We build and run fleets of driverless trucks for factories and warehouses, and we buy in the trucks themselves.
We now need a laser-guided counterbalanced stacker AGV that a person can also stand on and drive.

1. Volume is 150 trucks a year.
2. It must lift 1,400 kg at a 500 mm load centre to 2,250 mm, laden, within 25 s.
3. Pallets are 1,200 by 1,000 mm, entered from the long side. Their openings run from 80 to 450 mm either side of the middle and from 22 to 100 mm above the floor.
4. To pass our doors and goods lifts with the forks down, it may be 2,600 mm high, 1,200 mm wide, 2,800 mm long with forks, and 2,600 kg unladen.
5. It must turn on the spot within a radius of 1,600 mm.
6. It must travel at 4 km/h laden, and stop within 2 m from full speed if power fails.
7. It must run 6 hours on a charge and recharge itself at our 24 V docks. The battery must come out without a hoist.
8. The rider needs standing room 500 mm wide and 450 mm deep, a step no higher than 150 mm, and a view of the forks.
9. Floors are indoor, dry, level concrete. Guards, and parts that stand out near the floor, must take a 500 N push or footstep.
10. It must meet ISO 3691-1 and ISO 3691-4. Emergency stops must be in reach of the rider and of people on both sides.
11. Fuses and control electronics must be reachable without tools.
12. It must take orders from our fleet controller over Wi-Fi.

# The design

**Balancing 1,400 kg ahead of the wheels**

The load decides the chassis. I put the load wheels beside the mast, with their axle 670 mm behind the load centre, so the load's moment is 1,400 x 0.67 = 938 kg m. With 260 mm wheels behind the mast, the axle would move back 190 mm and that moment would grow by 28%.

Most of the balance comes from plain steel. The base plate is a 76.2 mm slab of about 458 kg. Four counterweights in the rear corners add 580 kg. With the 170 kg battery, their moments about the axle are 284 + 616 + 97 = 997 kg m. The drive unit and the rest of the chassis add more.

The battery could stand at the rear instead. Its 212 x 520 x 470 mm would displace about 400 kg of steel there, so it stands to the right of the rider.

I estimate that the truck tips at 138% of rated load, raised and tilted forward. That needs a test.

**One steered wheel, and cables that don't twist**

Three wheels stand firmly on any floor. The rear one drives and steers through ±90°, so the truck turns about the middle of its front axle. The scanner guards sweep the widest circle, 1,436 mm in radius.

A motor that turned with the wheel would wind up its cables. Mine stands still on the drive plate, and the gearbox and wheel turn below it.

- **Drive:** 7.5 N m x 26 x 0.92 = 180 N m. Rolling 3,730 kg at 2% resistance needs 84 N m. At 2,800 rpm the 230 mm wheel gives 4.7 km/h.
- **Steering:** at the tyre's limit of 1,600 kg, scrubbing on the spot takes about 0.7 x 15.7 kN x 75/4 mm = 206 N m. The gearmotor gives 300 N m through an 18-tooth pinion and a 108-tooth ring.

**Stopping when the drive wheel is light**

Laden, only about 500 kg rests on the drive wheel, by estimate. Its brake alone can't be relied on, so each load wheel has a spring-applied 160 N m brake inside its hub. These two give 2 x 160 / 0.13 = 2.46 kN. That stops 3,730 kg from 1.3 m/s in about 1.3 m, even with no grip at the rear.

**A mast that fits under the door**

A single-stage mast would need 2,250 mm of travel plus a 435 mm carriage, which is over the 2,600 mm limit. Two stages close to 1,690 mm. The cylinders push the inner mast 1,125 mm, and two chains move the carriage twice as far.

One central cylinder would stand in the rider's view. I use two of 40 mm bore behind the uprights, which leaves a 273 mm window between the pulley cheeks.

- **Lift:** load and carriage count double, so the need is (2 x 1,560 + 134) x 9.81 = 31.9 kN. At 150 bar, less 10% friction, the cylinders give 33.9 kN.
- **Tilt:** load, forks and mast pull forward with about 13 kN m when raised and tilted 2° forward. Two cylinders on a 400 mm arm give 16 kN m.
- **Uprights:** each inner channel sees about 6 kN m, or 69 MPa on a section modulus of 86,900 mm³. The tightest place is the outer channels' flanges, where a roller of the raised inner mast presses with about 17 kN. At 12.7 mm thick they would see 17 kN x 23.3 mm / 1,250 mm³ = 317 MPa, close to the 355 MPa yield, and a proof load a third higher would bend them. So they are 16 mm thick: 317 x (12.7/16)² = 200 MPa, or 266 MPa at the proof load. Load and forks turn the carriage with about 9.5 kN m, so its rollers, 340 mm apart, press the inner channels with 9.5 / (2 x 0.34) = 14 kN. At the proof load 12.7 mm would see 347 MPa there, so these flanges are 16 mm too, and see 219 MPa.

The forks are 100 x 40 mm at 530 mm centres, so they fill 215 to 315 mm of each pallet opening. Raised 15 mm, they have 18 mm below and 20 mm above.

**Keeping the rider out of the mast**

The rider's place is 595 mm wide and 529 mm deep, on a mat 130 mm above the floor. Above the dash the steering wheel leans into it. A 200 mm wheel and a 25 mm back pad would leave about 420 mm between them, 30 too few. Mine are 150 and 10 mm, which leaves 420 + 25 x cos 20° + 15 = 458 mm. Moving chains and cylinders are within arm's reach. A steel guard would hide the forks, so two bent shields of 5 mm clear PET wrap the back of the mast. A raised load can fall on the rider, so an overhead guard to ISO 6055 must be added, below the lidar's beam and clear of the mast when it tilts back. Where its posts can stand, and whether the arch can bear the standard's drop tests, has still to be worked out.

**What the truck sees**

The navigation lidar stands on a tube arch, 2,285 mm high, above rider and closed mast. Two safety scanners sit at the rear corners with their axes 18 mm outside the flanks, so each sees along the side and the rear. Plates above and below guard them.

No safety scanner looks ahead of the forks. Driverless, the truck therefore creeps at 0.3 m/s in that direction, with a camera and fork tip sensors. This stays open: someone could be struck, so that side needs safety scanners too. A 1,200 mm wide pallet hides the way ahead from any spot within the width limit, so they must sit low and look under a load carried raised; setting it down stays at a creep. Their places beside wheels and forks, and how high the load must then be carried, have still to be worked out.

**Making 150 a year**

At this volume press tools and castings don't pay, so the frame is laser- or flame-cut plate and sawn bar, welded. Mild steel serves the chassis. S355 serves the mast, cheeks and drive plate. Pins and hubs are turned, and the steering's pinion and ring gear are hobbed from C45.

Thick walls take screws in their edges, which saves brackets. Sheet covers are laser cut, and most are bent. Only the hood and dash are vacuum formed from ABS, with 3° of draft.

Motors, gearbox, slewing bearing, cylinders, power pack, forks, battery, controllers and sensors are bought.

**Power, leads and hoses**

A 24 V, 400 Ah battery gives 320 usable Ah, or 6.7 hours at an estimated mean of 48 A. It rolls out to the right on eight rollers. Charging contacts stand on the same side.

Motor and steering controllers and the main fuses sit on an aluminium plate behind the lift-off rear door, which two hand knobs hold. The navigation computer, safety controller and router sit in a box on the arch. Four hand knobs hold its lid, because screws would need a key. Leads to the dash and mast, and hoses from the pump, pass through 50 x 80 mm windows in the cross walls. The carriage's cable runs in a second groove of the right pulley, and a sprung tube with 30 mm of travel keeps it taut.

**Assembly and service**

1. Weld the chassis, then fit the counterweights, wheel brakes and load wheels.
2. Slide the drive unit in from the rear, then fit the electrical panel.
3. Fit valves and battery, then bring the mast in from the front and fit its trunnions.
4. Lower the arch on, slide in pump and hood, and close the covers.

Drive unit and pump come out to the rear again.

**Check against the brief**

1. *150 a year:* met; no process needs more.
2. *Load and lift:* 2,250 mm of lift is met. So is the force, by calculation: at 159 bar, where the safety controller stops lifting, the cylinders give 36.0 kN after 10% friction, against 31.9 kN. At 110 mm/s the lift takes 20.5 s. The mast's 16 mm flanges bear the proof load by calculation: 200 x 1.33 = 266 MPa, under the 355 MPa yield. Stability and the flanges under the rollers are to be tested.
3. *Pallets:* met; the forks lie at 215 to 315 mm, within 80 to 450, and when raised 15 mm at 40 to 80 mm above the floor, within 22 to 100.
4. *Size and mass:* met as drawn, at 2,285 mm high, 1,087 wide and 2,524 long. Planned mass is 2,200 kg, and my fuller estimate is about 2,340 kg. That leaves 260 kg for the overhead guard and front scanners, so size and mass must be checked again with them.
5. *Turning:* met, 1,436 mm against 1,600.
6. *Speed and stopping:* 4.7 km/h with the rear leading or a driver aboard, and 1.3 m plus the brakes' reaction, by calculation; both to be tested. The speed is missed forks first without a driver, and with the forks above 500 mm: 1.1 km/h. Scanners ahead should cure the first, except where a pallet is set down; the second guards against tipping. Can you accept it?
7. *Battery:* 6.7 hours, to be tested in use. The charging contacts are fitted, but docking is to be tested. To come out without a hoist, the 170 kg battery needs a trolley with rollers 156 mm above the floor, which isn't in the model yet.
8. *Rider:* the step is met, at 130 mm against 150. The room is met too, 595 mm wide and with 458 mm of depth at the steering wheel. The view is to be tested with riders.
9. *500 N:* the scanner guards hold by calculation: at the cable hole in their web, 500 N x 232 mm / 847 mm³ = 137 MPa, under the 355 MPa yield. The PET shields and the thin sheet guards are to be tested.
10. *Standards:* missed without an overhead guard; the rest is to be assessed, above all for travel forks first. Three stop buttons, one on each side and one on the dash, meet the reach.
11. *Access:* met for panel and box; hand knobs hold both the rear door, with the main fuses behind it, and the lid of the box on the arch. The battery's own fuse and BMS, and the charging block's fuse, sit inside bought housings. If these don't open without tools, they need covers that do.
12. *Wi-Fi:* the router is fitted; the link to the fleet controller is to be tested.

Three weak spots remain. Only the right side has a tie over the battery, because the left must stay open for the rider, so frame stiffness needs a test. The raised mast shadows part of the lidar's forward view, so whether the truck still finds its position then has to be tested. On the output board, the leads of horn and lamps still fit each other's sockets, so they are labelled and each is tried. Crossed valve leads could lower a load unasked, so each is moulded onto its coil and has a plug coded to fit only its own socket.

The model that follows has neither the front scanners nor the overhead guard, and I won't release it without them.

design.py (build123d, millimetres) builds the pieces and their assembly, and ends with product, the parts list, where each made piece names the folder of its shop programs. Its other words: bodies: what moves as one, the first standing still; joins: how the copies of a body hold; joints: a tree, each at 0 in the pose drawn; stops: copies that meet at the end of a range; loops: pins that close a linkage; couples: gears, screws, belts and cables; rolls: how it runs on the floor; springs: their two ends; cables: drawn only; order: each copy with the way it comes from, and how far; show: about six seconds of the product at work; along: threaded on before the wire is fixed; carries: the load of its use; yearly: how many are made in a year; spec: the ratings, loads, sizes and flows of such a product; drives: what moves each axis; tools: tool points with their payload; unit: two parts of one bought reducer or screw. Part 1 of 6:

FILE: design.py
"""Counterbalanced stand-on stacker AGV: 1,400 kg at 500 mm, 2,250 mm of lift, laser guided.
y runs from the rear face to the fork tips, x across (the well opens to -x), z up."""

import math
from functools import cache

from build123d import *


# ---------------------------------------------------------------- stock and standards
T_THIN, T_COVER, T_DISC, T_STRAP, T_PAD, T_LUG = 1.9, 2.28, 3.04, 4.76, 6.35, 9.53
T_WALL, T_FACE, T_HEAVY, T_TIE, T_BEAM, T_SLAB, T_BLOCK = 12.7, 15.88, 19.05, 25.4, 50.8, 76.2, 101.6
CLEARANCE = {3: 3.4, 4: 4.5, 5: 5.5, 6: 6.6, 8: 9, 10: 11, 12: 13.5, 16: 17.5, 20: 22}  # ISO 273 medium
PITCH = {3: 0.5, 4: 0.7, 5: 0.8, 6: 1, 8: 1.25, 10: 1.5, 12: 1.75, 16: 2, 20: 2.5}
FINE_D, GLAND_D = 12, 16  # proximity switches, cable gland
FINE_PITCH = {FINE_D: 1, GLAND_D: 1.5}
PANEL_HOLE = 22.5  # IEC 60947-5-1 buttons and switches
CIRCLIP = {25: (23.9, 1.3, 1.2, 4.4, 3, 2, 4.2), 40: (37.5, 1.85, 1.75, 6, 4.4, 2.5, 5.6), 45: (42.5, 1.85, 1.75, 6.7, 4.7, 2.5, 5.6)}  # DIN 471: groove, slot, ring, lug, back, eye, gap
BORE_CLIP = (65, 2.15, 2, 7.3, 5.5, 2.5, 8.1)  # DIN 472 62 x 2, likewise
BORE_CLIP_GROOVE, BORE_CLIP_SLOT = BORE_CLIP[:2]
KEY_W, KEY_SHAFT, KEY_HUB, KEYED_D, BRAKE_KEY, PINION_KEY = 6, 3.5, 2.8, 20, 20, 25  # DIN 6885 A 6 x 6, and two lengths
WIDE_WASHER = {5: (5.3, 15, 1), 6: (6.4, 18, 1.6)}  # ISO 7093
WASHER = {8: (8.4, 16, 1.6), 10: (10.5, 20, 2), 16: (17, 30, 3)}  # ISO 7089
DOWEL_D, DOWEL_L, BRAKE_PIN_L = 8, 24, 35  # ISO 2338
PORT_H, PLUG_ROOM = 12, 65  # M12 socket, IEC 61076-2-101; its plug and the lead's first bend
RIVET_NUT = {5: (7, 10, 1, 14.5, 5.5, 5.6), 8: (11, 16, 1.5, 19, 8, 9)}  # hole, head, its height, body, thread, neck
BEARING_GRIP = 0.03  # interference of a pressed bearing ring
WELD_ROOM = 10  # what a piece keeps from the root of a 6 mm fillet weld
FINGER_GAP = 25  # ISO 13854
SIDES = (-1, 1)  # left, right

# ---------------------------------------------------------------- chassis
HALF_W, UNDERSIDE = 450, 50
FLOOR = UNDERSIDE + T_SLAB
SKIN = HALF_W - T_COVER  # inside of the covers
BASE_HALF = HALF_W - T_STRAP
BAY_HALF, BAY_BOTTOM, BAY_TOP = 210, 55, 1195
BAY_OUT = BAY_HALF + T_WALL
BAY_MID = BAY_HALF + T_WALL / 2
BAY_WINDOW = ((70, 330), (850, 1150))  # y, z
BULKHEAD_Y = 388
WELL_Y = BULKHEAD_Y + T_WALL
SHELF_TOP = 805
FRONT_Y = 1013
FRONT_FACE = FRONT_Y + T_WALL
TONGUE_Y = 1122
CHEEK_IN, CHEEK_FRONT, CHEEK_TOP = 350, 1350, 648
CHEEK_OUT = CHEEK_IN + T_HEAVY
AXLE_Y, WHEEL_D, WHEEL_W = 1280, 260, 75
AXLE_Z = WHEEL_D / 2
WHEEL_IN = HALF_W - WHEEL_W
INNER_WEIGHT_Y, OUTER_WEIGHT_Y, WEIGHT_TOP, WEIGHT_NOTCH_Z = (34, 112), (66, 185), 782, 196  # rear edge, notch
WEIGHT_BOLTS = [(270, 260), (270, 620)]  # y, z
DUCT_WINDOW = ((157, 207), (700, 780))  # x, z: cable way through both cross walls
POWER_WINDOW = (DUCT_WINDOW[0], (605, 685))  # the battery's and the charger's leads
SCANNER_WIRE = (60, 160)  # y, z
PANEL_POST, RAIL_X, RAIL_L, FRAME_TIE_X, DECK_IN = (12.7, 31.75), 273, 228, 410, 380
LID_UNDER, LID_GAP = SHELF_TOP - T_COVER, 0.5  # underside of the battery cover; it stands clear of rails and floor
DUCT_R, DUCT_LINING, OVERRIDE_HOLE = 12, 2, 18

# ---------------------------------------------------------------- covers
DOOR_HALF, DOOR_Z, DOOR_FOOT, DOOR_KNEE, DOOR_FLANGE = 203, (270, 1290), 184, 340, 18
DOOR_GAP, DOOR_KNOB_X, DOOR_KNOB_Z = 2, 170, 697
DOOR_PINS, DOOR_LIFT = [(DOOR_FLANGE + 5, z) for z in (470, 1120)], 10  # y, z; both doors hang on pins and lift off by this much
FERRULE_D, FERRULE_H, DOOR_STUD = 9.5, 3, (8, 4, 13, 3.1)  # captive knobs; DIN 923 M6: shoulder and head
VENT_W, VENT_H, VENT_PITCH, VENT_Z = 105, 9, (120, 24), 1232
HOOD_VENT, HOOD_VENT_PITCH = 24, 30  # behind the door's slots
BUFFER_D, BUFFER_H, BUFFER_X, BUFFER_TOP = 10, 8.4, 120, 1271
COVER_KINK, COVER_SWEEP, COVER_R = 235, 15, 130
COVER_Z, COVER_LOW, COVER_NOTCH_Y, COVER_NOTCH_Z = (192, 1290), 113, 168, 1212
COVER_CORNER_Y = (HALF_W - COVER_KINK) * math.tan(math.radians(COVER_SWEEP))
COVER_REAR_SCREWS, COVER_SIDE_SCREWS = (300, 590, 880, 1165), (200, 480, 760)  # z
FORM_WALL, FORM_DRAFT = 3, 3
HOOD_HALF, HOOD_Y, HOOD_Z, HOOD_R, HOOD_EDGE = 402, (6, BULKHEAD_Y - 1), (1197, 1292), 95, 16
HOOD_SCREWS = (70, 320)  # y
CONSOLE_Y, CONSOLE_R, CONSOLE_Z = 940, 65, (370, 1016)
CONSOLE_SCREWS = [(-330, 377), (-100, 377), (110, 377)]  # x, z
DASH_FRONT, DASH_TOP, DASH_EDGE = 1060, 1046, 12  # a finger's gap stays free to the mast's shield at full back tilt
DASH_UNDER = DASH_TOP - FORM_WALL
DASH_SCREWS = [(s * x, 1035) for s in SIDES for x in (155, 390)]
DASH_ROW, DASH_STOP_X, LEVER_X, KEY_X, GAUGE_X = 985, -350, (-255, -175), 110, 200  # key and gauge
HORN_BUTTON_X, RESET_X = 45, 350  # the reset is also reached from beside the truck
POST_FRONT, POST_TOP, POST_NOTCH, POST_LIP, POST_CAP_X = 1177, 1045, (1122, 843), 30, 376
POST_SCREWS, TAB_SCREWS = (200, 500, 790), (880, 985)  # z
GUARD_POST_L, GUARD_HALF, GUARD_NECK, GUARD_Z = 60, 345, (238, 780), (340, 920)
GUARD_Y = FRONT_FACE + GUARD_POST_L
GUARD_POSTS = [(s * 222, z) for s in SIDES for z in (400, 850)]
BOX_WALL_X, SIDE_DOOR_X, PEDAL_WIRE = 150, BASE_HALF + T_COVER, (990, 155)  # battery cover and door
COVER_TOP_SCREWS = [(FRAME_TIE_X, y) for y in (560, 850)]  # its only screws, so that the frame can flex
DASH_WINDOW, BATTERY_VENTS = ((951, 1001), DUCT_WINDOW[1]), [(505, 745), (695, 745)]  # y, z
PANEL_POST_Y, SIDE_STUD_Z, SIDE_KNOB_Z = (WELL_Y + PANEL_POST[1] / 2, FRONT_Y - PANEL_POST[1] / 2), (180, 760), 470
SIDE_STUDS, SIDE_KNOBS = [(y, z) for y in PANEL_POST_Y for z in SIDE_STUD_Z], [(y, SIDE_KNOB_Z) for y in PANEL_POST_Y]
MAT_T, BACK_PAD_T = 4, 10

# ---------------------------------------------------------------- scanner guards
CORNER_AT, CORNER_ANGLE = (355, 115), 45  # middle of the base plate's cut corner
CORNER_R, CORNER_REACH, CORNER_Z = 75, 160, (60, 190)
CORNER_SCREWS = [(s * 60, 95) for s in SIDES]
SCANNER_OUT, SCANNER_D, SCANNER_H, SCANNER_PITCH = CORNER_REACH, 92, 108, 56  # its axis stands 18 outside the flank, so that it sees along side and rear

# ---------------------------------------------------------------- drive unit but for the wheel
STEER_Y, DRIVE_D, DRIVE_W = 200, 230, 75
DRIVE_Z = DRIVE_D / 2
MODULE, RING_TEETH, PINION_TEETH, BACKLASH = 3, 108, 18, 0.2
GEAR_CENTRES = MODULE * (RING_TEETH + PINION_TEETH) / 2
GEAR_ANGLE = 45  # pinion and encoder gear, from the rear
PINION_AT = (GEAR_CENTRES * math.sin(math.radians(GEAR_ANGLE)), -GEAR_CENTRES * math.cos(math.radians(GEAR_ANGLE)))
ENCODER_AT = (-PINION_AT[0], PINION_AT[1])
RING_Z, RING_H, RING_SEAT, RING_WEB, RING_BORE, RING_PCD = 310, 28, 25, 20, 90, 122
SLEW_D, SLEW_OD, SLEW_H, SLEW_PCI, SLEW_PCO, SLEW_N, SLEW_SINK = 160, 295, 35, 184, 270, 12, 10.8
SLEW_Z = RING_Z + RING_SEAT
SEAT_H, SEAT_OD, SEAT_PILOT = 10, 208, 130
DRIVE_PLATE_Z = SLEW_Z + SLEW_H + SEAT_H
DRIVE_TOP = DRIVE_PLATE_Z + T_HEAVY
LEDGE_W, LEDGE_Y, LEDGE_SCREWS = 38.1, (135, BULKHEAD_Y), (160, 255, 350)
LEDGE_X = BAY_HALF - LEDGE_W / 2 - 3
MOTOR_D, MOTOR_H, MOTOR_PILOT, MOTOR_PCD, MOTOR_EAR = 160, 240, 100, 236, 14
BRAKE_D, BRAKE_H, BRAKE_PCD = 128, 48, 112
LAYSHAFT_X, HELICAL_RATIO, BEVEL_RATIO = 72, 5, 5.2
WHEEL_PCD, WHEEL_DISC, WHEEL_PILOT = 80, (8, 20), 45
STEER_NOSE, STEER_PCD, STEER_FLANGE, PINION_H = 60, 84, 8, 30
GEAR_GUARD_DROP, GEAR_GUARD_HOLE, GEAR_GUARD_HALF = 80, 304, 178
GEAR_GUARD_Z = DRIVE_PLATE_Z - GEAR_GUARD_DROP
GEAR_GUARD_POSTS = [(s * 164, y) for s in SIDES for y in (-95, 100)]
ENCODER_NOSE, ENCODER_PCD, ENCODER_SHAFT, ENCODER_GEAR_H, ENCODER_HUB = 36, 72, 10, 18, (32, 16)

# ---------------------------------------------------------------- load wheels, inside
HUB_D, HUB_BEARING, HUB_SHOULDER, HUB_RECESS, HUB_PCD = 210, (45, 100, 39.7), 23, (152, 65), 130  # bearing 3309
STUB_ROOT, STUB_COLLAR, HUB_LIP, TYRE_GRIP, TYRE_DRAWN_GRIP = 50, 58, 3, 0.3, 0.08
BRAKE_POCKET, HUB_BOSS, WHEEL_BRAKE_PCD, BRAKE_PIN_PCD = (190, 52), (120, 19), 92, 174  # diameter, z: each hub holds a ring-shaped spring-applied brake round its bearing's boss
# 160 N m take 1.5 kN of spring on four faces at a radius of 75; at 50 W the magnet pulls 2.2 kN across a worn gap of 0.6.
MAGNET, BRAKE_FOOT, ARMATURE_T, LINING, BRAKE_DISC_T, BRAKE_PLATES = (124, 184, 31), 8, 7, (136, 164), 4.6, (2.5, 5)  # bore, outside, depth; middle and back plate
BRAKE_WIRE = ((1105, 1222), (140, 160))  # y, z: its lead lies in a slot of the cheek

# ---------------------------------------------------------------- mast
CHANNEL_D, CHANNEL_W, CHANNEL_T, FLANGE_T = 120.9, 50.8, 12.7, 16  # the web's thickness, and that of the flanges, which bear the rollers
MAST_REAR = AXLE_Y - CHANNEL_D / 2
OUTER_X, INNER_X, CARRIAGE_X = 345, 290, 235  # outside of each web and of the carriage's side plates
INNER_Z = (55, 1665)
OUTER_Z = (UNDERSIDE, INNER_Z[1] - FINGER_GAP - 2)  # the head plate comes down over it
STROKE, OVERTRAVEL = 1125, (15, 20)  # the cylinders alone end the lift; the carriage has this much room below and above for setting the chains
INNER_ROLLERS, CARRIAGE_ROLLERS = (120, 480), (130, 470)  # z
ROLLER, ROLLER_COLLAR, ROLLER_STUB_L, SPIGOT_HOLE = (40, 88.4, 28), 5, 39, 25
THRUST_D, THRUST_SINK, THRUST_BACK, THRUST_PLAY, THRUST_SCREW_L = 20, 14, 2, 0.2, 30  # set screws on the carriage and shims on the inner mast set the side play, 2 in or 3 out
THRUST_SHIM, STUB_PILOT = (13, 19, THRUST_BACK / 2), (12, 6)  # DIN 988; the blind hole that locates a stub on the inner channel
TIE_Z, TIE_BAR, TIE_BAY, FOOT_REAR = 1402, (1110, 1170), 1197, 1138
TIE_TOP, SLEEVE_D = TIE_Z + T_BEAM, 62
LOW_TIE_HALF, LOW_TIE_Z = 258, (60, 160)
LIFT_X, LIFT_Y, LIFT_TUBE, LIFT_BORE, LIFT_ROD, LIFT_TOP, LIFT_PORT_Z = 290, 1172, 50, 40, 32, 1470, 22
FOOT_TOP = UNDERSIDE + T_TIE
HEAD_HALF, HEAD_Y, HEAD_BAR = 365, (TIE_BAR[0] + FINGER_GAP, 1344), (1190, 1290)
PULLEY_Y, PULLEY_Z, PULLEY_IN, PULLEY_W, CHAIN_R, CHAIN_T = 1240, 1593, 147, 45, 62.5, 15
CHAIN_X, TRAIL_X = PULLEY_IN + 15, PULLEY_IN + 37  # chain, and the carriage's cable beside it
PULLEY_BEARING = (25, 62, 25.4)  # bearing 3305
PIN_D, PIN_PLAY, PIN_GRIP, WELD_PLAY = 25, 0.05, 66, 0.6  # end play between welded plates
PULLEY_MID = PULLEY_IN + PULLEY_W / 2
PIVOT_Y, PIVOT_Z, PILOT_D, TRUNNION_PCD, TRUNNION_FLANGE = 1178, 300, 44, 70, 10
PIVOT_BEARING, PIVOT_SHIM = (30, 47, 22, 18, 40.7), (30.2, 42, 1)  # GE 30 ES, ISO 12240-1: bore, outside, both widths, ball; DIN 988
PIVOT_DEPTH, PIVOT_LEAD, PIVOT_SHOULDER, PIVOT_LUG_HALF = 18.5, 0.5, 42, 160  # the bearing's seat, from the outer face
TILT_X, TILT_Z, TILT_ANCHOR_Y, TILT_EYE_W, TILT_TUBE = 386, 700, 1056, 32, 60
TILT_PIN, TILT_ROOT, TILT_EYE = 40, 1.5, 88  # journal on the mast, the radius at its root, and the rod's eye
TILT_FORWARD, TILT_BACK = 2, 4
HEIGHT_SWITCH, SWITCH_GAP = (32, 900), 2  # off the channel's middle, z; it is screwed onto its rail, backed off two turns and locked
SWITCH_TAIL, SWITCH_NUT = 20, (17, 4)  # its thread stands this far out of the web
CAM_RAIL, CAM_RAIL_Z = (12.7, 38.1), (650, 920)  # it holds the switches on until the forks have risen 500 mm
WIRE_AT, TILT_SENSOR_AT, TILT_SENSOR_FEET = (0, 1184), (125, 1170), [(-24, 0), (24, 0)]  # draw wire and inclinometer
GLAND_AT, TRAIL_CLAMP = (TRAIL_X + 8, PULLEY_Y - CHAIN_R), (PULLEY_Y + CHAIN_R + 17, 375)  # x, y and y, z: both ends of the carriage's cable
TENSIONER_TUBE, TENSIONER_TRAVEL, SPRING_POCKET = (19.05, 2.4), 30, (25, 35)  # it gives as the chains stretch
SPRING_WIRE, SPRING_D, SPRING_COILS, SPRING_FREE, SPRING_L = 2, 24, 10, 85, SPRING_POCKET[1] + TENSIONER_TRAVEL  # 26 to 66 N
SHIELD_T, SHIELD_R, SHIELD_FRONT = 5, 28, MAST_REAR - 6  # clear guards to ISO 3691-1 between rider and mast
LOWER_SHIELD_Y, LOWER_SHIELD_Z, UPPER_SHIELD_Z = LIFT_Y - LIFT_TUBE / 2 - 4, (950, TIE_Z - 2), (TIE_TOP + 2, INNER_Z[1] + T_TIE)
SHIELD_SCREW_Y, SHIELD_LUG_H, SHIELD_HOLE = 1196, 30, 7.5  # the holes leave the plastic room to grow, and the screws take 2 N m and thread lock
LOWER_SHIELD_SCREWS, UPPER_SHIELD_SCREWS = [[(SHIELD_SCREW_Y, z) for z in heights] for heights in ((990, 1360), (1490, 1605))]
HOSE_CLAMP, HOSE_PITCH, HOSE_OFF = (343, 815), 30, 10  # tilt hoses

# ---------------------------------------------------------------- carriage and forks (ISO 2328 class II A)
FORK_FACE, FORK_L, FORK_W, FORK_T, FORK_X, FORK_Z, FORK_TOP, FORK_TIP, FORK_TAPER = 1450, 1000, 100, 40, 265, 25, 545, 14, 450
FORK_BACK = FORK_FACE - FORK_T
FACE_HALF, FACE_Z = 355, (101, 508)
FACE_REAR = FORK_BACK - T_FACE
HOOK_D, HOOK_H, HOOK_LIP, HOOK_SLOT, HOOK_PLAY = 31.75, 44.45, 13, 16.5, 0.5
LOCK_X, LOCK_PIN, LOCK_NOTCH, LOCK_BACK = (185, FORK_X), 8, 8.5, 10
CARRIAGE_Z = (85, INNER_Z[1] - STROKE - OVERTRAVEL[1])
ANCHOR_SHELF_Z, RIB_Z = 170, 460
STOP_X, STOP_SCREWS = 217, (-9, 9)
BACKREST_HALF, BACKREST_Z, BACKREST_BAR, BACKREST_TUBE, BACKREST_R = 420, (405, 880), 660, 25.4, 80
BACKREST_Y = FORK_BACK + 5
SLAT_X, BACKREST_SCREWS = (-255, -85, 85, 255), [(337, 425), (337, 485)]
LOAD_CENTRE, PAYLOAD = 500, 1400
FORK_END = FORK_FACE + FORK_L
TIP_SENSOR, TIP_NOTCH = (FORK_END - 25, FORK_Z + FORK_T - 8), (48, 14)  # y, z; length, depth
FORK_GROOVE, GROOVE_TOP = (6, 7), 280  # width, depth: the sensor's cable is potted into it
GROOVE_PATH = [TIP_SENSOR, (FORK_END - TIP_NOTCH[0] - 20, TIP_SENSOR[1]), (FORK_END - FORK_TAPER, FORK_Z + FORK_T / 2), (FORK_FACE, FORK_Z + FORK_T / 2), (FORK_FACE - FORK_T / 2, FORK_Z + FORK_T), (FORK_FACE - FORK_T / 2, GROOVE_TOP)]

# ---------------------------------------------------------------- gantry
ARCH_Y, ARCH_W, ARCH_D, ARCH_WALL, ARCH_EDGE = 235, 38.1, 76.2, 3.2, 5
ARCH_X = BASE_HALF - ARCH_W / 2
ARCH_IN = BASE_HALF - ARCH_W
LINER_GAP = 2 * WASHER[8][2]  # the gantry drops over the liners with this play, and is shimmed at its lugs
LINER_X = ARCH_IN - LINER_GAP - T_STRAP
ARCH_REAR, ARCH_FRONT = ARCH_Y - ARCH_D / 2, ARCH_Y + ARCH_D / 2
ARCH_FOOT, ARCH_KNEE, ARCH_TOP, ARCH_LEAN, ARCH_R = SHELF_TOP + T_LUG, 1840, 2030, 20, 120
ARCH_CORNER = ARCH_X - (ARCH_TOP - ARCH_KNEE) * math.tan(math.radians(ARCH_LEAN))
ARCH_FOOT_SCREWS, ARCH_LUG_AT = [(ARCH_X, 305), (ARCH_X, 362)], (357, 1150)
ARCH_WIRE_Z, WIRE_HOLE, SHORT_BUSH, DEEP_BUSH = (1100, 1480), 24, 4.7, 10.5
CASE_Y, CASE_Z = 137, (1320, 1565)
CASE_FLOOR = CASE_Z[0] + T_THIN
LID_SCREWS = [(s * ARCH_X, z) for s in SIDES for z in (1345, 1540)]
SCREEN_AT, SCREEN_BEZEL, SCREEN_BODY = (100, 1435), (250, 176), (226, 152)
SCREEN_SCREWS = [(s * 119.5, t * 60) for s in SIDES for t in SIDES]
STOP_AT, INDICATOR_Z, BEACON_X = (168, 1450), 1770, 205
AERIALS = [(-204, 220), (-117, 220)]
COMPUTER_AT, SAFETY_AT, ROUTER_AT = (-270, 212), (-80, 212), (300, 212)
COMPUTER_FEET, SAFETY_FEET, ROUTER_FEET = [(-90, 0), (90, 0)], [(0, -35), (0, 35)], [(-35, 0), (35, 0)]
COMPUTER_PORTS, SAFETY_PORTS, ROUTER_PORTS = [(x, 32) for x in range(-75, 76, 30)], [(s * 17, t * 25) for t in SIDES for s in SIDES], [(x, 18) for x in (-30, 0, 30)]
PAD_Z, PAD_HALF, LEVEL_GAP = ARCH_TOP + ARCH_W / 2, (82, 84), 8
LEVEL_Z = PAD_Z + T_PAD + LEVEL_GAP
LEVEL_SCREWS = [(-70, 56), (70, 56), (0, -72)]
LIDAR, LIDAR_AHEAD, LIDAR_TOP, LIDAR_SCREWS = (115, 120, 135), 25, 2285, [(s * 42, t * 30) for s in SIDES for t in SIDES]
STRAP_X, STRAP_Z, STRAP_W, SPOT_X, CAMERA_X = (-70, 150), 1915, 40, 85, 25

# ---------------------------------------------------------------- controls and electrics but for the wheel
COLUMN_AT, COLUMN_TILT, COLUMN_L, COLUMN_D, COLUMN_WALL, HAND_WHEEL_D = (-68, 1000), 20, 125, 63.5, 3.2, 150
COLUMN_SCREWS = [(s * 50, t * 33) for s in SIDES for t in SIDES]
HEAT_HALF, HEAT_Z, HEAT_TONGUE = 196, (790, 1187), (138, 728)
HEAT_FACE = BULKHEAD_Y - T_LUG
HEAT_SCREWS = [(-150, 1020), (150, 1020), (-20, 805), (30, 805)]
CONTROLLERS, CONTROLLER_FEET = [(-100, 1108), (100, 1108)], [(s * 80, t * 60) for s in SIDES for t in SIDES]
STEER_UNIT_AT, STEER_UNIT_FEET = (-128, 950), [(s * 55, t * 45) for s in SIDES for t in SIDES]
CONTACTOR_AT, CONTACTOR_FEET = (160, 945), [(0, -42), (0, 42)]
FUSE_AT, FUSE_FEET = (125, 850), [(-55, 0), (55, 0)]
CONVERTER_AT, CONVERTER_FEET = (-115, 840), [(-67, 0), (67, 0)]
RELAY_AT, RELAY_FEET = (10, 858), [(-38, 0), (38, 0)]
IO_AT, IO_FEET, IO_PORTS = (0, 757), [(-124, 0), (124, 0)], [(x, y) for x in range(105, -106, -21) for y in (-13, 13)]
BRAKE_UNIT_AT, BRAKE_UNIT_FEET = (-125, 650), [(-66, 0), (66, 0)]  # on the bulkhead, in reach from the rear door
BOARD_AT, BOARD, BOARD_POST = (30, 950), (130, 90, 1.6), 10
BOARD_HOLES = [(s * 60, t * 40) for s in SIDES for t in SIDES]
BOARD_OUTPUTS, BOARD_INLET, BOARD_BUS = [(x, 37) for x in range(-45, 47, 13)], (-40, -37), (35, -37)  # four valve coils, horn, spot lamp, left and right indicator
BOARD_STOP = (-55, 20)  # the valve coils' plus leaves the board here and comes back through the safety relay
BATTERY_X, BATTERY_Y, BATTERY_H, BED_H = (185, 397), (447, 967), 470, 30  # it rolls out to the right
BATTERY_MID, BATTERY_Z = sum(BATTERY_Y) / 2, FLOOR + BED_H
TRACKS, TRACK, TRACK_WALL, TRACK_FEET = [(300, 520), (300, 894)], (240, 60, 24), 3, [(-60, 0), (60, 0)]
TRACK_ROLLER, TRACK_ROLLERS = (25, 50), (-90, -30, 30, 90)
GUIDE_H, GUIDE_PLAY, GUIDE_MOUTH = 70, 3, (425, 12)  # the mouth: x, flare
RETAINER, RETAINER_Y = (44, 220, 70), [BATTERY_MID + s * 85 for s in SIDES]
BATTERY_FEET, BATTERY_EYES = [(425, y) for y in RETAINER_Y], [(y, FLOOR + 52) for y in RETAINER_Y]
CONNECTOR_X = FRAME_TIE_X - LEDGE_W / 2
PLUG_AT, PLUG_FEET = (560, 730), [(-28, 0), (7, 0)]
CHARGE_AT, CHARGE_FEET, CHARGE_BODY = (880, 730), [(-75, 0), (75, 0)], (124, 76)
PACK_AT, PACK_Z, PACK_SCREWS = (310, 300), (812, 1000, 1070, 1268), [(269, 1035), (351, 1035)]
VALVE_AT, VALVE_FEET = (30, 600), [(-65, 0), (65, 0)]
HORN_AT, PEDAL_AT, PEDAL_FEET = (-310, 300), (-150, 900), [(-52, 0), (52, 0)]


# ================================================================ features
WAY = {"x": Vector(1, 0, 0), "y": Vector(0, 1, 0), "z": Vector(0, 0, 1)}


def level(axis, at):
    """The sketch plane across an axis; its coordinates are (y, z), (x, z) or (x, y)."""
    return {"x": Plane.YZ.offset(at), "y": Plane.XZ.offset(-at), "z": Plane.XY.offset(at)}[axis]


def point(axis, at, spot):
    return [*spot[:"xyz".index(axis)], at, *spot["xyz".index(axis):]]


def outline(points, plane):
    """A closed sketch; a third number rounds that corner."""
    with BuildSketch(plane) as sketch:
        Polygon(*[p[:2] for p in points], align=None)
        for u, v, *radius in points:
            if radius and radius[0]:
                fillet(sketch.vertices().sort_by_distance((u, v, 0))[0], radius[0])
    return sketch.sketch


def circles(d, spots, plane):
    with BuildSketch(plane) as sketch:
        with Locations(*spots):
            Circle(d / 2)
    return sketch.sketch


def plate(axis, a, b, points, mode=Mode.ADD):
    """An outline, extruded along the axis from a to b."""
    extrude(outline(points, level(axis, a)), amount=abs(b - a), dir=WAY[axis] * (b - a), mode=mode)


def cut(axis, a, b, points):
    plate(axis, a, b, points, Mode.SUBTRACT)


def rods(d, axis, a, b, spots=((0, 0),), mode=Mode.ADD):
    extrude(circles(d, spots, level(axis, a)), amount=abs(b - a), dir=WAY[axis] * (b - a), mode=mode)


def holes(d, axis, a, b, spots=((0, 0),)):
    rods(d, axis, a, b, spots, Mode.SUBTRACT)


def turn(profile, mode=Mode.ADD):
    """A profile of (radius, z), revolved about z."""
    revolve(outline(profile, Plane.XZ), axis=Axis.Z, mode=mode)


def rect(u, v, r=0):
    return [(u[0], v[0], r), (u[1], v[0], r), (u[1], v[1], r), (u[0], v[1], r)]


def span(middle, size):
    return (middle - size / 2, middle + size / 2)


def pad(w, h, r=0, at=(0, 0)):
    return rect(span(at[0], w), span(at[1], h), r)


def both(half):
    """A symmetric outline from its right half."""
    return [*half, *[(-u, *rest) for u, *rest in reversed(half)]]


def mirrored(spots):
    return [(s * u, v) for s in SIDES for u, v in spots]


def around(pcd, count, start=0, at=(0, 0)):
    return [(at[0] + pcd / 2 * math.cos(math.radians(start + 360 * k / count)), at[1] + pcd / 2 * math.sin(math.radians(start + 360 * k / count))) for k in range(count)]


def shifted(spots, at):
    return [(at[0] + u, at[1] + v) for u, v in spots]


def hexagon(flats):
    return around(flats / math.cos(math.pi / 6), 6)


def strip(line, t):
    """The section of bent sheet: one face runs along the line, the metal lies to its left; a third number is a bend's inside radius."""
    ways = [(Vector(*b[:2]) - Vector(*a[:2])).normalized() for a, b in zip(line, line[1:])]
    near, far = [], []
    for p, a, b in zip(line, [ways[0], *ways], [*ways, ways[-1]]):
        across = Vector(-a.Y - b.Y, a.X + b.X) * (t / (1 + a.dot(b)))
        radii = (0, 0) if len(p) < 3 else (p[2] + t, p[2]) if a.cross(b).Z > 0 else (p[2], p[2] + t)
        near.append((*p[:2], radii[0]))
        far.append((p[0] + across.X, p[1] + across.Y, radii[1]))
    return near + far[::-1]


def gear(teeth):
    """The sketch of an involute spur gear, 20 degrees, with a tooth on +x."""
    pitch = MODULE * teeth / 2
    base, root, tip = pitch * math.cos(math.radians(20)), pitch - 1.25 * MODULE, pitch + MODULE
    involute = lambda r: math.tan(a := math.acos(min(base / r, 1))) - a
    half = lambda r: (math.pi * MODULE / 2 - BACKLASH) / (2 * pitch) + involute(pitch) - involute(r)
    polar = lambda r, a: (r * math.cos(a), r * math.sin(a))
    flank = [max(base, root), pitch, tip]
    step = 2 * math.pi / teeth
    with BuildLine() as tooth:
        for s in SIDES:
            ThreePointArc(*[polar(r, s * half(r)) for r in flank])
            if base > root:
                Line(polar(root, s * half(base)), polar(base, s * half(base)))
        Line(polar(tip, -half(tip)), polar(tip, half(tip)))
        Line(polar(root, half(root)), polar(root, step - half(root)))
    return Face(Wire([edge.rotate(Axis.Z, 360 * k / teeth) for k in range(teeth) for edge in tooth.edges()]))


def formed(points, z, edge, inset=0):
    """The solid under a vacuum formed cover's face: drafted sides and a rounded top edge."""
    with BuildPart() as solid:
        extrude(offset(outline(points, Plane.XY.offset(z[0])), -inset) if inset else outline(points, Plane.XY.offset(z[0])), amount=z[1] - z[0] - inset, taper=FORM_DRAFT)
        fillet(solid.faces().sort_by(Axis.Z)[-1].edges(), edge - inset)
    return solid.part


def groove(d, z):
    """The profile of a DIN 471 groove that starts at z."""
    floor, slot, *_ = CIRCLIP[round(d)]
    return [(d / 2, z), (floor / 2, z), (floor / 2, z + slot), (d / 2, z + slot)]


def lead_in(d, z, c=1):
    """A shaft's chamfered end."""
    return [(d / 2, z - c), (d / 2 - c, z)]


def ports(axis, face, way, spots=((0, 0),)):
    """Keyed M12 sockets that stand on a face."""
    top, floor = face + way * PORT_H, face + way * 4
    rods(15, axis, face, top, spots)
    holes(11.5, axis, floor, top, spots)
    rods(8.2, axis, floor, top, spots)
    holes(1.8, axis, floor, top, shifted(spots, (4, 0)))


# ================================================================ chassis
def cover_line(x):
    """y of the covers' outer face where they sweep back from the door."""
    return (x - COVER_KINK) * math.tan(math.radians(COVER_SWEEP))


def inside_cover(front):
    """The outline of a plate that fills the room between a bay wall and its corner cover."""
    lift = T_COVER / math.cos(math.radians(COVER_SWEEP)) + 0.5
    return [(BAY_OUT, lift), (COVER_KINK, lift), (SKIN - 0.5, cover_line(SKIN - 0.5) + lift, COVER_R - T_COVER - 0.5), (SKIN - 0.5, front), (BAY_OUT, front)]


def corner(side):
    """A scanner guard's place: its y points into the base plate's cut corner."""
    return Location((side * CORNER_AT[0], CORNER_AT[1], 0), (0, 0, side * CORNER_ANGLE))


TRACK_SCREWS = [spot for at in TRACKS for spot in shifted(TRACK_FEET, at)]


def make_base_plate():
    edge = CORNER_AT[0] - CORNER_AT[1]
    with BuildPart() as part:
        plate("z", UNDERSIDE, FLOOR, both([(BAY_OUT, BULKHEAD_Y), (BAY_OUT, 10), (edge + 10, 10), (BASE_HALF, BASE_HALF - edge), (BASE_HALF, FRONT_FACE), (CHEEK_IN, FRONT_FACE), (CHEEK_IN, TONGUE_Y)]))
        holes(10, "z", FLOOR, FLOOR - 25, BATTERY_FEET)
        holes(8, "z", FLOOR, FLOOR - 20, TRACK_SCREWS)
        holes(6, "z", FLOOR, FLOOR - 18, shifted(PEDAL_FEET, PEDAL_AT))
        for side in SIDES:
            extrude(corner(side) * circles(10, CORNER_SCREWS, Plane.XZ), amount=-25, mode=Mode.SUBTRACT)
    return part.part


def make_bay_wall():
    under = HOOD_Z[1] - FORM_WALL
    with BuildPart() as part:
        plate("x", *span(0, T_WALL), [(T_COVER, BAY_BOTTOM), (BULKHEAD_Y, BAY_BOTTOM), (BULKHEAD_Y, BAY_TOP), (365, BAY_TOP), (350, under), (40, under), (25, BAY_TOP), (T_COVER, BAY_TOP)])
        cut("x", *span(0, T_WALL), rect(*BAY_WINDOW, 30))
        holes(CLEARANCE[20], "x", *span(0, T_WALL), WEIGHT_BOLTS)
        holes(WIRE_HOLE, "x", *span(0, T_WALL), [SCANNER_WIRE])
        holes(DOWEL_D, "x", *span(0, T_WALL), DOOR_PINS)
        holes(6, "y", T_COVER, T_COVER + 16, [(0, z) for z in COVER_REAR_SCREWS])
        holes(6, "z", under, under - 16, [(0, y) for y in HOOD_SCREWS])
    return part.part


def make_bulkhead():
    with BuildPart() as part:
        plate("y", BULKHEAD_Y, WELL_Y, both([(SKIN, FLOOR), (SKIN, SHELF_TOP), (LINER_X, SHELF_TOP), (LINER_X, BAY_TOP), (HOOD_HALF - 5, HOOD_Z[1], HOOD_EDGE)]))  # it closes the hood's open end
        for window in (DUCT_WINDOW, POWER_WINDOW):
            cut("y", BULKHEAD_Y, WELL_Y, rect(*window, DUCT_R))
        holes(8, "y", BULKHEAD_Y, WELL_Y, HEAT_SCREWS)
        holes(6, "y", BULKHEAD_Y, WELL_Y, shifted(BRAKE_UNIT_FEET, BRAKE_UNIT_AT))
        holes(CLEARANCE[10], "y", BULKHEAD_Y, WELL_Y, PACK_SCREWS)
        for s in SIDES:
            holes(6, "x", s * SKIN, s * (SKIN - 16), [(BULKHEAD_Y + T_WALL / 2, z) for z in COVER_SIDE_SCREWS])
    return part.part


def make_shelf():
    with BuildPart() as part:
        plate("z", *span(0, T_WALL), inside_cover(BULKHEAD_Y))
        holes(10, "z", *span(0, T_WALL), ARCH_FOOT_SCREWS)
        holes(8, "z", *span(0, T_WALL), [(-HORN_AT[0], HORN_AT[1])])
    return part.part


def make_right_liner():
    with BuildPart() as part:
        plate("z", SHELF_TOP, BAY_TOP, strip([(LINER_X, WELL_Y), (LINER_X, COVER_NOTCH_Y - T_STRAP, 6), (SKIN - 0.5, COVER_NOTCH_Y - T_STRAP)], T_STRAP))
        holes(WIRE_HOLE, "x", LINER_X, LINER_X + T_STRAP, [(ARCH_Y, ARCH_WIRE_Z[0])])
        holes(CLEARANCE[8], "x", LINER_X, LINER_X + T_STRAP, [ARCH_LUG_AT])
    return part.part


def opposite(shape):
    with BuildPart() as part:
        add(mirror(shape, Plane.YZ, mode=Mode.PRIVATE))
    return part.part


def make_left_liner():
    return opposite(make_right_liner())


def make_corner_deck():
    """It closes the gap beside the hood; the power unit slides out past it."""
    with BuildPart() as part:
        plate("z", *span(0, T_STRAP), inside_cover(COVER_NOTCH_Y - T_STRAP))
        cut("z", *span(0, T_STRAP), rect((0, DECK_IN), (0, COVER_NOTCH_Y)))
    return part.part


def make_ledge():
    """The drive plate bears on it from below."""
    with BuildPart() as part:
        plate("y", *LEDGE_Y, rect((BAY_HALF - LEDGE_W, BAY_HALF), span(0, T_TIE)))
        holes(CLEARANCE[12], "z", *span(0, T_TIE), [(LEDGE_X, y) for y in LEDGE_SCREWS])
    return part.part


def make_door_tab():
    finger = span(DOOR_KNOB_X, 24)
    with BuildPart() as part:
        plate("z", *span(0, T_WALL), [(finger[0], T_THIN), (finger[1], T_THIN), (finger[1], 22, 3), (BAY_HALF, 22), (BAY_HALF, 48), (finger[0], 48, 12)])
        holes(6, "y", T_THIN, T_THIN + 22, [(DOOR_KNOB_X, 0)])
    return part.part


def make_front_wall():
    tab, top = HALF_W - T_THIN, DASH_UNDER - T_PAD
    with BuildPart() as part:
        plate("y", FRONT_Y, FRONT_FACE, both([(BASE_HALF, FLOOR), (BASE_HALF, POST_NOTCH[1] + 2), (tab, POST_NOTCH[1] + 2), (tab, CONSOLE_Z[1] - 2), (425, CONSOLE_Z[1] - 2), (425, top)]))
        cut("y", FRONT_Y, FRONT_FACE, rect(*DUCT_WINDOW, DUCT_R))
        holes(OVERRIDE_HOLE, "y", FRONT_Y, FRONT_FACE, [VALVE_AT])  # for the key that lowers the forks without power
        holes(8, "y", FRONT_Y, FRONT_FACE, shifted(VALVE_FEET, VALVE_AT))
        holes(6, "y", FRONT_Y, FRONT_FACE, GUARD_POSTS + mirrored([HOSE_CLAMP]))
        for s in SIDES:
            holes(6, "x", s * BASE_HALF, s * (BASE_HALF - 18), [(FRONT_Y + T_WALL / 2, z) for z in POST_SCREWS])
            holes(6, "x", s * tab, s * (tab - 16), [(FRONT_Y + T_WALL / 2, z) for z in TAB_SCREWS])
    return part.part


TRUNNION_HOLES, WHEEL_BRAKE_SCREWS = around(TRUNNION_PCD, 4, 45), around(WHEEL_BRAKE_PCD, 4, 45)
TILT_EAR = [(TILT_ANCHOR_Y + 25, TILT_Z + 26, 22), (FRONT_FACE, TILT_Z + 26)]


def make_cheek():
    with BuildPart() as part:
        plate("x", *span(0, T_HEAVY), [(FRONT_FACE, UNDERSIDE), (CHEEK_FRONT, UNDERSIDE, 50), (CHEEK_FRONT, CHEEK_TOP, 25), (TILT_ANCHOR_Y + 25, CHEEK_TOP, 10), *TILT_EAR])
        holes(STUB_ROOT + 0.4, "x", *span(0, T_HEAVY), [(AXLE_Y, AXLE_Z)])
        holes(8, "x", *span(0, T_HEAVY), shifted(WHEEL_BRAKE_SCREWS, (AXLE_Y, AXLE_Z)))
        cut("x", *span(0, T_HEAVY), rect(*BRAKE_WIRE, 9))
        holes(PILOT_D, "x", *span(0, T_HEAVY), [(PIVOT_Y, PIVOT_Z)])
        holes(10, "x", *span(0, T_HEAVY), shifted(TRUNNION_HOLES, (PIVOT_Y, PIVOT_Z)))
        holes(PIN_D, "x", *span(0, T_HEAVY), [(TILT_ANCHOR_Y, TILT_Z)])
    return part.part


def make_tilt_lug():
    with BuildPart() as part:
        plate("x", *span(0, T_WALL), [(FRONT_FACE, TILT_Z - 26), (TILT_ANCHOR_Y + 25, TILT_Z - 26, 22), *TILT_EAR])
        holes(PIN_D, "x", *span(0, T_WALL), [(TILT_ANCHOR_Y, TILT_Z)])
    return part.part


def make_console_floor():
    with BuildPart() as part:
        plate("z", *span(CONSOLE_SCREWS[0][1], T_WALL), [(1 - BASE_HALF, CONSOLE_Y + T_THIN, CONSOLE_R - T_THIN), (BOX_WALL_X - 3, CONSOLE_Y + T_THIN), (BOX_WALL_X - 3, FRONT_Y), (1 - BASE_HALF, FRONT_Y)])
        holes(6, "y", CONSOLE_Y + T_THIN, CONSOLE_Y + T_THIN + 16, CONSOLE_SCREWS)
    return part.part


DASH_BUTTONS = [(x, DASH_ROW) for x in (DASH_STOP_X, *LEVER_X, KEY_X, GAUGE_X, HORN_BUTTON_X, RESET_X)]
COLUMN_WIRE = (COLUMN_AT[0], COLUMN_AT[1] - 5)


def make_dash_shelf():
    z = (DASH_UNDER - T_PAD, DASH_UNDER)
    with BuildPart() as part:
        plate("z", *z, both([(432, CONSOLE_Y + 15, 55), (432, DASH_FRONT - 16, 12)]))
        holes(46, "z", *z, DASH_BUTTONS)
        holes(WIRE_HOLE, "z", *z, [COLUMN_WIRE])
        holes(5, "z", *z, DASH_SCREWS)
        holes(6, "z", *z, shifted(COLUMN_SCREWS, COLUMN_AT))
    return part.part


def make_panel_post():
    with BuildPart() as part:
        plate("z", FLOOR, LID_UNDER - LID_GAP, pad(*PANEL_POST))
        holes(6, "x", *span(0, PANEL_POST[0]), [(0, z) for z in (*SIDE_STUD_Z, SIDE_KNOB_Z)])
    return part.part


def make_cover_rail():
    """Two carry the battery cover's ends when it is leant on; the third lies behind its foot."""
    with BuildPart() as part:
        plate("x", *span(0, RAIL_L), rect(span(0, T_HEAVY), (-T_WALL, 0)))
    return part.part


def make_frame_tie():
    """It carries the mast's pull over the battery, from the front wall to the bulkhead."""
    with BuildPart() as part:
        plate("y", WELL_Y, FRONT_Y, rect(span(FRAME_TIE_X, LEDGE_W), (-T_TIE, 0)))
        holes(6, "z", -T_TIE, 0, COVER_TOP_SCREWS)
    return part.part


def make_connector_plate():
    """It hangs from the frame tie and carries the battery's socket and the charging block; the plug's leads pass through its notch."""
    x, low = (CONNECTOR_X - T_LUG, CONNECTOR_X), PLUG_AT[1] - 50
    with BuildPart() as part:
        plate("x", *x, rect((PLUG_AT[0] - 52, CHARGE_AT[0] + 98), (low, LID_UNDER - 6), 6))
        cut("x", *x, rect((PLUG_AT[0] + 140, CHARGE_AT[0] - 95), (low - 20, PLUG_AT[1] + 40), 15))
        holes(40, "x", *x, [CHARGE_AT])
        holes(6, "x", *x, shifted(PLUG_FEET, PLUG_AT) + shifted(CHARGE_FEET, CHARGE_AT))
    return part.part


def make_battery_guide():
    """The battery runs along y = 0, from the flared mouth to the stop; the front one lies upside down."""
    (mouth, flare), stop = GUIDE_MOUTH, BATTERY_X[0] - GUIDE_PLAY
    with BuildPart() as part:
        plate("z", *span(0, GUIDE_H), strip([(mouth, -flare), (mouth - 40, 0, 6), (stop, 0, 6), (stop, 35)], T_STRAP))
    return part.part


def make_battery_retainer():
    """Screwed to the floor and to the battery, it holds that on its rollers."""
    (foot, long, high), face = RETAINER, BATTERY_X[1]
    with BuildPart() as part:
        plate("y", *span(BATTERY_MID, long), strip([(face, FLOOR + high), (face, FLOOR, 9), (face + foot, FLOOR)], T_PAD))
        holes(CLEARANCE[10], "z", FLOOR, FLOOR + T_PAD, BATTERY_FEET)
        holes(CLEARANCE[10], "x", face, face + T_PAD, BATTERY_EYES)
    return part.part


def counterweight(t, rear, notch, foot=FLOOR):
    """The notch leaves room for a scanner guard."""
    front = BULKHEAD_Y - WELD_ROOM
    with BuildPart() as part:
        plate("x", *span(0, t), [(notch, foot), (front, foot), (front, WEIGHT_TOP, 15), (rear, WEIGHT_TOP, 15), (rear, WEIGHT_NOTCH_Z, 10), (notch, WEIGHT_NOTCH_Z, 10)])
        holes(CLEARANCE[20], "x", *span(0, t), WEIGHT_BOLTS)
    return part.part


def make_inner_counterweight():
    """Clamped between the bay wall and the outer weight, it stands clear of the seam at the wall's foot."""
    return counterweight(T_BLOCK, *INNER_WEIGHT_Y, FLOOR + WELD_ROOM)


def make_outer_counterweight():
    return counterweight(T_SLAB, *OUTER_WEIGHT_Y)


SCANNER_FEET = [(s * SCANNER_PITCH / 2, -SCANNER_OUT) for s in SIDES]


def make_guard_plate():
    tip = -CORNER_REACH - CORNER_R
    with BuildPart() as part:
        plate("z", 0, T_PAD, both([(CORNER_R, tip, CORNER_R - 1), (CORNER_R, -T_PAD)]))
        holes(CLEARANCE[6], "z", 0, T_PAD, SCANNER_FEET)
    return part.part


def make_guard_web():
    with BuildPart() as part:
        plate("y", -T_PAD, 0, rect(span(0, 2 * CORNER_R), CORNER_Z))
        holes(CLEARANCE[10], "y", -T_PAD, 0, CORNER_SCREWS)
        holes(WIRE_HOLE, "y", -T_PAD, 0, [(0, SCANNER_WIRE[1])])
    return part.part

# ================================================================ covers
def make_right_cover():
    edge, foot = DOOR_HALF + DOOR_GAP, DOOR_FOOT + DOOR_GAP
    fall = Vector(HALF_W - edge, COVER_NOTCH_Y)
    with BuildPart() as part:
        plate("z", COVER_LOW, COVER_Z[1], strip([(foot, 0), (COVER_KINK, 0, 3), (HALF_W, COVER_CORNER_Y, COVER_R - T_COVER), (HALF_W, WELL_Y)], T_COVER))
        cut("x", 0, HALF_W, [(0, COVER_LOW), (COVER_NOTCH_Y + 70, COVER_LOW), (COVER_NOTCH_Y, COVER_Z[0]), (0, COVER_Z[0])])
        cut("x", SKIN, HALF_W, [(COVER_NOTCH_Y, SHELF_TOP, 4), (WELL_Y, SHELF_TOP), (WELL_Y, COVER_Z[1]), (COVER_NOTCH_Y, COVER_Z[1])])
        cut("y", 0, T_COVER, [(foot, DOOR_Z[0]), (edge, DOOR_KNEE), (edge, COVER_Z[1]), (foot, COVER_Z[1])])
        split(bisect_by=Plane((edge, 0, COVER_Z[1]), z_dir=fall * (COVER_Z[1] - COVER_NOTCH_Z) + Vector(0, 0, fall.dot(fall))), keep=Keep.BOTTOM)
        holes(CLEARANCE[6], "y", 0, T_COVER, [(BAY_MID, z) for z in COVER_REAR_SCREWS])
        holes(CLEARANCE[6], "x", SKIN, HALF_W, [(BULKHEAD_Y + T_WALL / 2, z) for z in COVER_SIDE_SCREWS])
    return part.part


def make_left_cover():
    return opposite(make_right_cover())


def make_door():
    flat, flanges = DOOR_HALF - 2 * T_THIN - 2, (DOOR_KNEE, BAY_TOP - 10)
    with BuildPart() as part:
        plate("y", 0, T_THIN, both([(DOOR_FOOT, DOOR_Z[0], 8), (flat, DOOR_KNEE - 10), (flat, DOOR_Z[1], 4)]))
        plate("z", *flanges, strip([(-DOOR_HALF, DOOR_FLANGE), (-DOOR_HALF, 0, T_THIN), (DOOR_HALF, 0, T_THIN), (DOOR_HALF, DOOR_FLANGE)], T_THIN))
        for y, z in DOOR_PINS:  # hooks
            jaw, top = y + DOWEL_D / 2 + 0.5, z + DOWEL_D / 2
            for s in SIDES:
                plate("x", s * DOOR_HALF, s * (DOOR_HALF - T_THIN), [(DOOR_FLANGE, top), (jaw, top, 3), (jaw, z - 2), (jaw + 2, z - 5), (jaw + 9, z - 5, 2), (jaw + 9, z + 18, 6), (DOOR_FLANGE, z + 30)])
        with BuildSketch(Plane.XZ):
            with Locations((0, VENT_Z)), GridLocations(*VENT_PITCH, 3, 3):
                SlotOverall(VENT_W, VENT_H)
        extrude(amount=-T_THIN, mode=Mode.SUBTRACT)
        holes(FERRULE_D, "y", 0, T_THIN, mirrored([(DOOR_KNOB_X, DOOR_KNOB_Z)]))
    return part.part


HOOD_PLAN = both([(COVER_KINK - 3, HOOD_Y[0], 60), (HOOD_HALF, cover_line(HOOD_HALF + 3) + HOOD_Y[0], HOOD_R), (HOOD_HALF, HOOD_Y[1] + 40, 28)])
DASH_PLAN = both([(HALF_W, CONSOLE_Y, CONSOLE_R), (HALF_W, DASH_FRONT, 20)])
DASH_Z = (CONSOLE_Z[1], DASH_TOP)


def make_hood():
    """Its front end is trimmed off, so that it slides out from under the gantry."""
    with BuildPart() as part:
        add(formed(HOOD_PLAN, HOOD_Z, HOOD_EDGE))
        add(formed(HOOD_PLAN, HOOD_Z, HOOD_EDGE, FORM_WALL), mode=Mode.SUBTRACT)
        split(bisect_by=level("y", HOOD_Y[1]))
        with BuildSketch(Plane.XZ):
            with Locations((0, VENT_Z)), GridLocations(HOOD_VENT_PITCH, HOOD_VENT_PITCH, 12, 2):
                Circle(HOOD_VENT / 2)
        extrude(amount=-20, mode=Mode.SUBTRACT)
        holes(CLEARANCE[6], "z", HOOD_Z[1] - FORM_WALL, HOOD_Z[1], mirrored([(BAY_MID, y) for y in HOOD_SCREWS]))
    return part.part


def make_dash():
    with BuildPart() as part:
        add(formed(DASH_PLAN, DASH_Z, DASH_EDGE))
        add(formed(DASH_PLAN, DASH_Z, DASH_EDGE, FORM_WALL), mode=Mode.SUBTRACT)
        holes(PANEL_HOLE, "z", DASH_UNDER, DASH_TOP, DASH_BUTTONS)
        holes(WIRE_HOLE + 2, "z", DASH_UNDER, DASH_TOP, [COLUMN_WIRE])
        holes(CLEARANCE[5], "z", DASH_UNDER, DASH_TOP, DASH_SCREWS)
        holes(CLEARANCE[6], "z", DASH_UNDER, DASH_TOP, shifted(COLUMN_SCREWS, COLUMN_AT))
    return part.part


def make_console():
    front, bend = POST_NOTCH[0] - 2, CONSOLE_R - T_THIN
    with BuildPart() as part:
        plate("z", CONSOLE_Z[0] - 5, POST_TOP, strip([(-HALF_W, front), (-HALF_W, CONSOLE_Y, bend), (HALF_W, CONSOLE_Y, bend), (HALF_W, front)], T_THIN))
        cut("x", -HALF_W, HALF_W, rect((CONSOLE_Y, DASH_FRONT + 2), (CONSOLE_Z[1] - 1, POST_TOP)))
        cut("x", -HALF_W, HALF_W, rect((FRONT_Y - 5, front), (0, POST_NOTCH[1] + 2)))
        cut("y", CONSOLE_Y, front, rect((BOX_WALL_X - 2, HALF_W), (0, SHELF_TOP + DOOR_LIFT + 1)))  # over the battery cover and its door
        holes(CLEARANCE[6], "y", CONSOLE_Y, CONSOLE_Y + T_THIN, CONSOLE_SCREWS)
        holes(OVERRIDE_HOLE, "y", CONSOLE_Y, CONSOLE_Y + T_THIN, [VALVE_AT])
        holes(CLEARANCE[6], "x", -HALF_W, HALF_W, [(FRONT_Y + T_WALL / 2, z) for z in TAB_SCREWS])
    return part.part


def make_right_side_post():
    rear, inside, arch = FRONT_Y - 3, 6, AXLE_Y - WHEEL_D / 2 - 12
    flat, cap = POST_FRONT - T_STRAP - inside - 3, POST_TOP - T_STRAP - inside - 3
    with BuildPart() as part:
        plate("x", BASE_HALF, HALF_W, [(rear, UNDERSIDE - 5, 6), (arch, UNDERSIDE - 5, 6), (arch, AXLE_Z + 45), (flat, WHEEL_D + 5), (flat, cap), (POST_NOTCH[0], cap), (*POST_NOTCH, 3), (rear, POST_NOTCH[1])])
        plate("z", WHEEL_D + 20, cap - 6, strip([(HALF_W, flat), (HALF_W, POST_FRONT, inside), (HALF_W - POST_LIP, POST_FRONT)], T_STRAP))
        plate("y", POST_NOTCH[0], flat, strip([(HALF_W, cap), (HALF_W, POST_TOP, inside), (POST_CAP_X, POST_TOP)], T_STRAP))
        holes(CLEARANCE[6], "x", BASE_HALF, HALF_W, [(FRONT_Y + T_WALL / 2, z) for z in POST_SCREWS])
    return part.part


def make_left_side_post():
    return opposite(make_right_side_post())


def make_front_guard():
    with BuildPart() as part:
        plate("y", GUARD_Y, GUARD_Y + T_THIN, both([(GUARD_HALF, GUARD_Z[0], 12), (GUARD_HALF, GUARD_NECK[1], 12), (*GUARD_NECK, 12), (GUARD_NECK[0], GUARD_Z[1], 12)]))
        cut("y", GUARD_Y, GUARD_Y + T_THIN, rect(*DUCT_WINDOW, DUCT_R))
        holes(CLEARANCE[6], "y", GUARD_Y, GUARD_Y + T_THIN, GUARD_POSTS)
    return part.part


def make_battery_cover():
    """Its foot lies between the mat and a rail, and is notched over the seams of both cross walls."""
    wall, foot = (BOX_WALL_X, BOX_WALL_X + T_COVER), FLOOR + LID_GAP
    with BuildPart() as part:
        plate("y", WELL_Y + 1, FRONT_Y - 1, strip([(BOX_WALL_X - 26, foot), (wall[1], foot, T_COVER), (wall[1], LID_UNDER, T_COVER), (BASE_HALF - 0.5, LID_UNDER)], T_COVER))
        cut("x", *wall, rect((CONSOLE_Y - 1, FRONT_Y), span(CONSOLE_SCREWS[0][1], T_WALL + 2 * WELD_ROOM)))  # it passes the console floor and its seam
        for y in (WELL_Y, FRONT_Y):
            cut("x", 0, wall[1], rect(span(y, 2 * WELD_ROOM), span(FLOOR, 2 * WELD_ROOM), 2))
        cut("x", *wall, rect(*DASH_WINDOW, DUCT_R))
        holes(WIRE_HOLE, "x", *wall, [PEDAL_WIRE])
        holes(CLEARANCE[6], "z", LID_UNDER, SHELF_TOP, COVER_TOP_SCREWS)
    return part.part


def make_battery_door():
    """It hangs by four keyholes, and lifts off over the charging block."""
    x, (shoulder, _, head, _) = (BASE_HALF, SIDE_DOOR_X), DOOR_STUD
    with BuildPart() as part:
        plate("x", *x, rect((WELL_Y + 2, FRONT_Y - 5), (COVER_LOW, SHELF_TOP), 3))
        cut("x", *x, pad(CHARGE_BODY[0] + 4, CHARGE_BODY[1] + DOOR_LIFT + 3, 6, (CHARGE_AT[0], CHARGE_AT[1] - DOOR_LIFT / 2)))
        holes(FERRULE_D, "x", *x, SIDE_KNOBS)
        holes(head + 1, "x", *x, shifted(SIDE_STUDS, (0, -DOOR_LIFT)))
        for y, z in SIDE_STUDS:
            cut("x", *x, rect(span(y, shoulder + 1), (z - DOOR_LIFT, z + shoulder / 2), 3))
        with BuildSketch(level("x", BASE_HALF)):
            with Locations(*BATTERY_VENTS), GridLocations(0, 22, 1, 3):
                SlotOverall(90, 6)
        extrude(amount=T_COVER, mode=Mode.SUBTRACT)
    return part.part


def make_floor_mat():
    with BuildPart() as part:
        plate("z", FLOOR, FLOOR + MAT_T, rect((-BASE_HALF + 2, BOX_WALL_X - 28), (WELL_Y + 12, FRONT_Y - 12), 10))
        cut("z", FLOOR, FLOOR + MAT_T, pad(130, 100, 10, PEDAL_AT))
    return part.part


def make_back_pad():
    with BuildPart() as part:
        plate("y", WELL_Y, WELL_Y + BACK_PAD_T, rect((-390, 120), (830, 1170), 50))
    return part.part


# ================================================================ load wheels
STUB_SEAT, STUB_D, HUB_BORE = WHEEL_IN + HUB_SHOULDER - CHEEK_OUT, HUB_BEARING[0] - 0.02, (HUB_BEARING[1] - BEARING_GRIP) / 2
WHEEL_STUB = [(0, -T_HEAVY + 1), (STUB_ROOT / 2 - 2, -T_HEAVY + 1), (STUB_ROOT / 2, -T_HEAVY + 3), (STUB_ROOT / 2, 0), (STUB_COLLAR / 2, 0), (STUB_COLLAR / 2, STUB_SEAT), (STUB_D / 2, STUB_SEAT),
              *groove(STUB_D, STUB_SEAT + HUB_BEARING[2]), *lead_in(STUB_D, STUB_SEAT + 46), (0, STUB_SEAT + 46)]
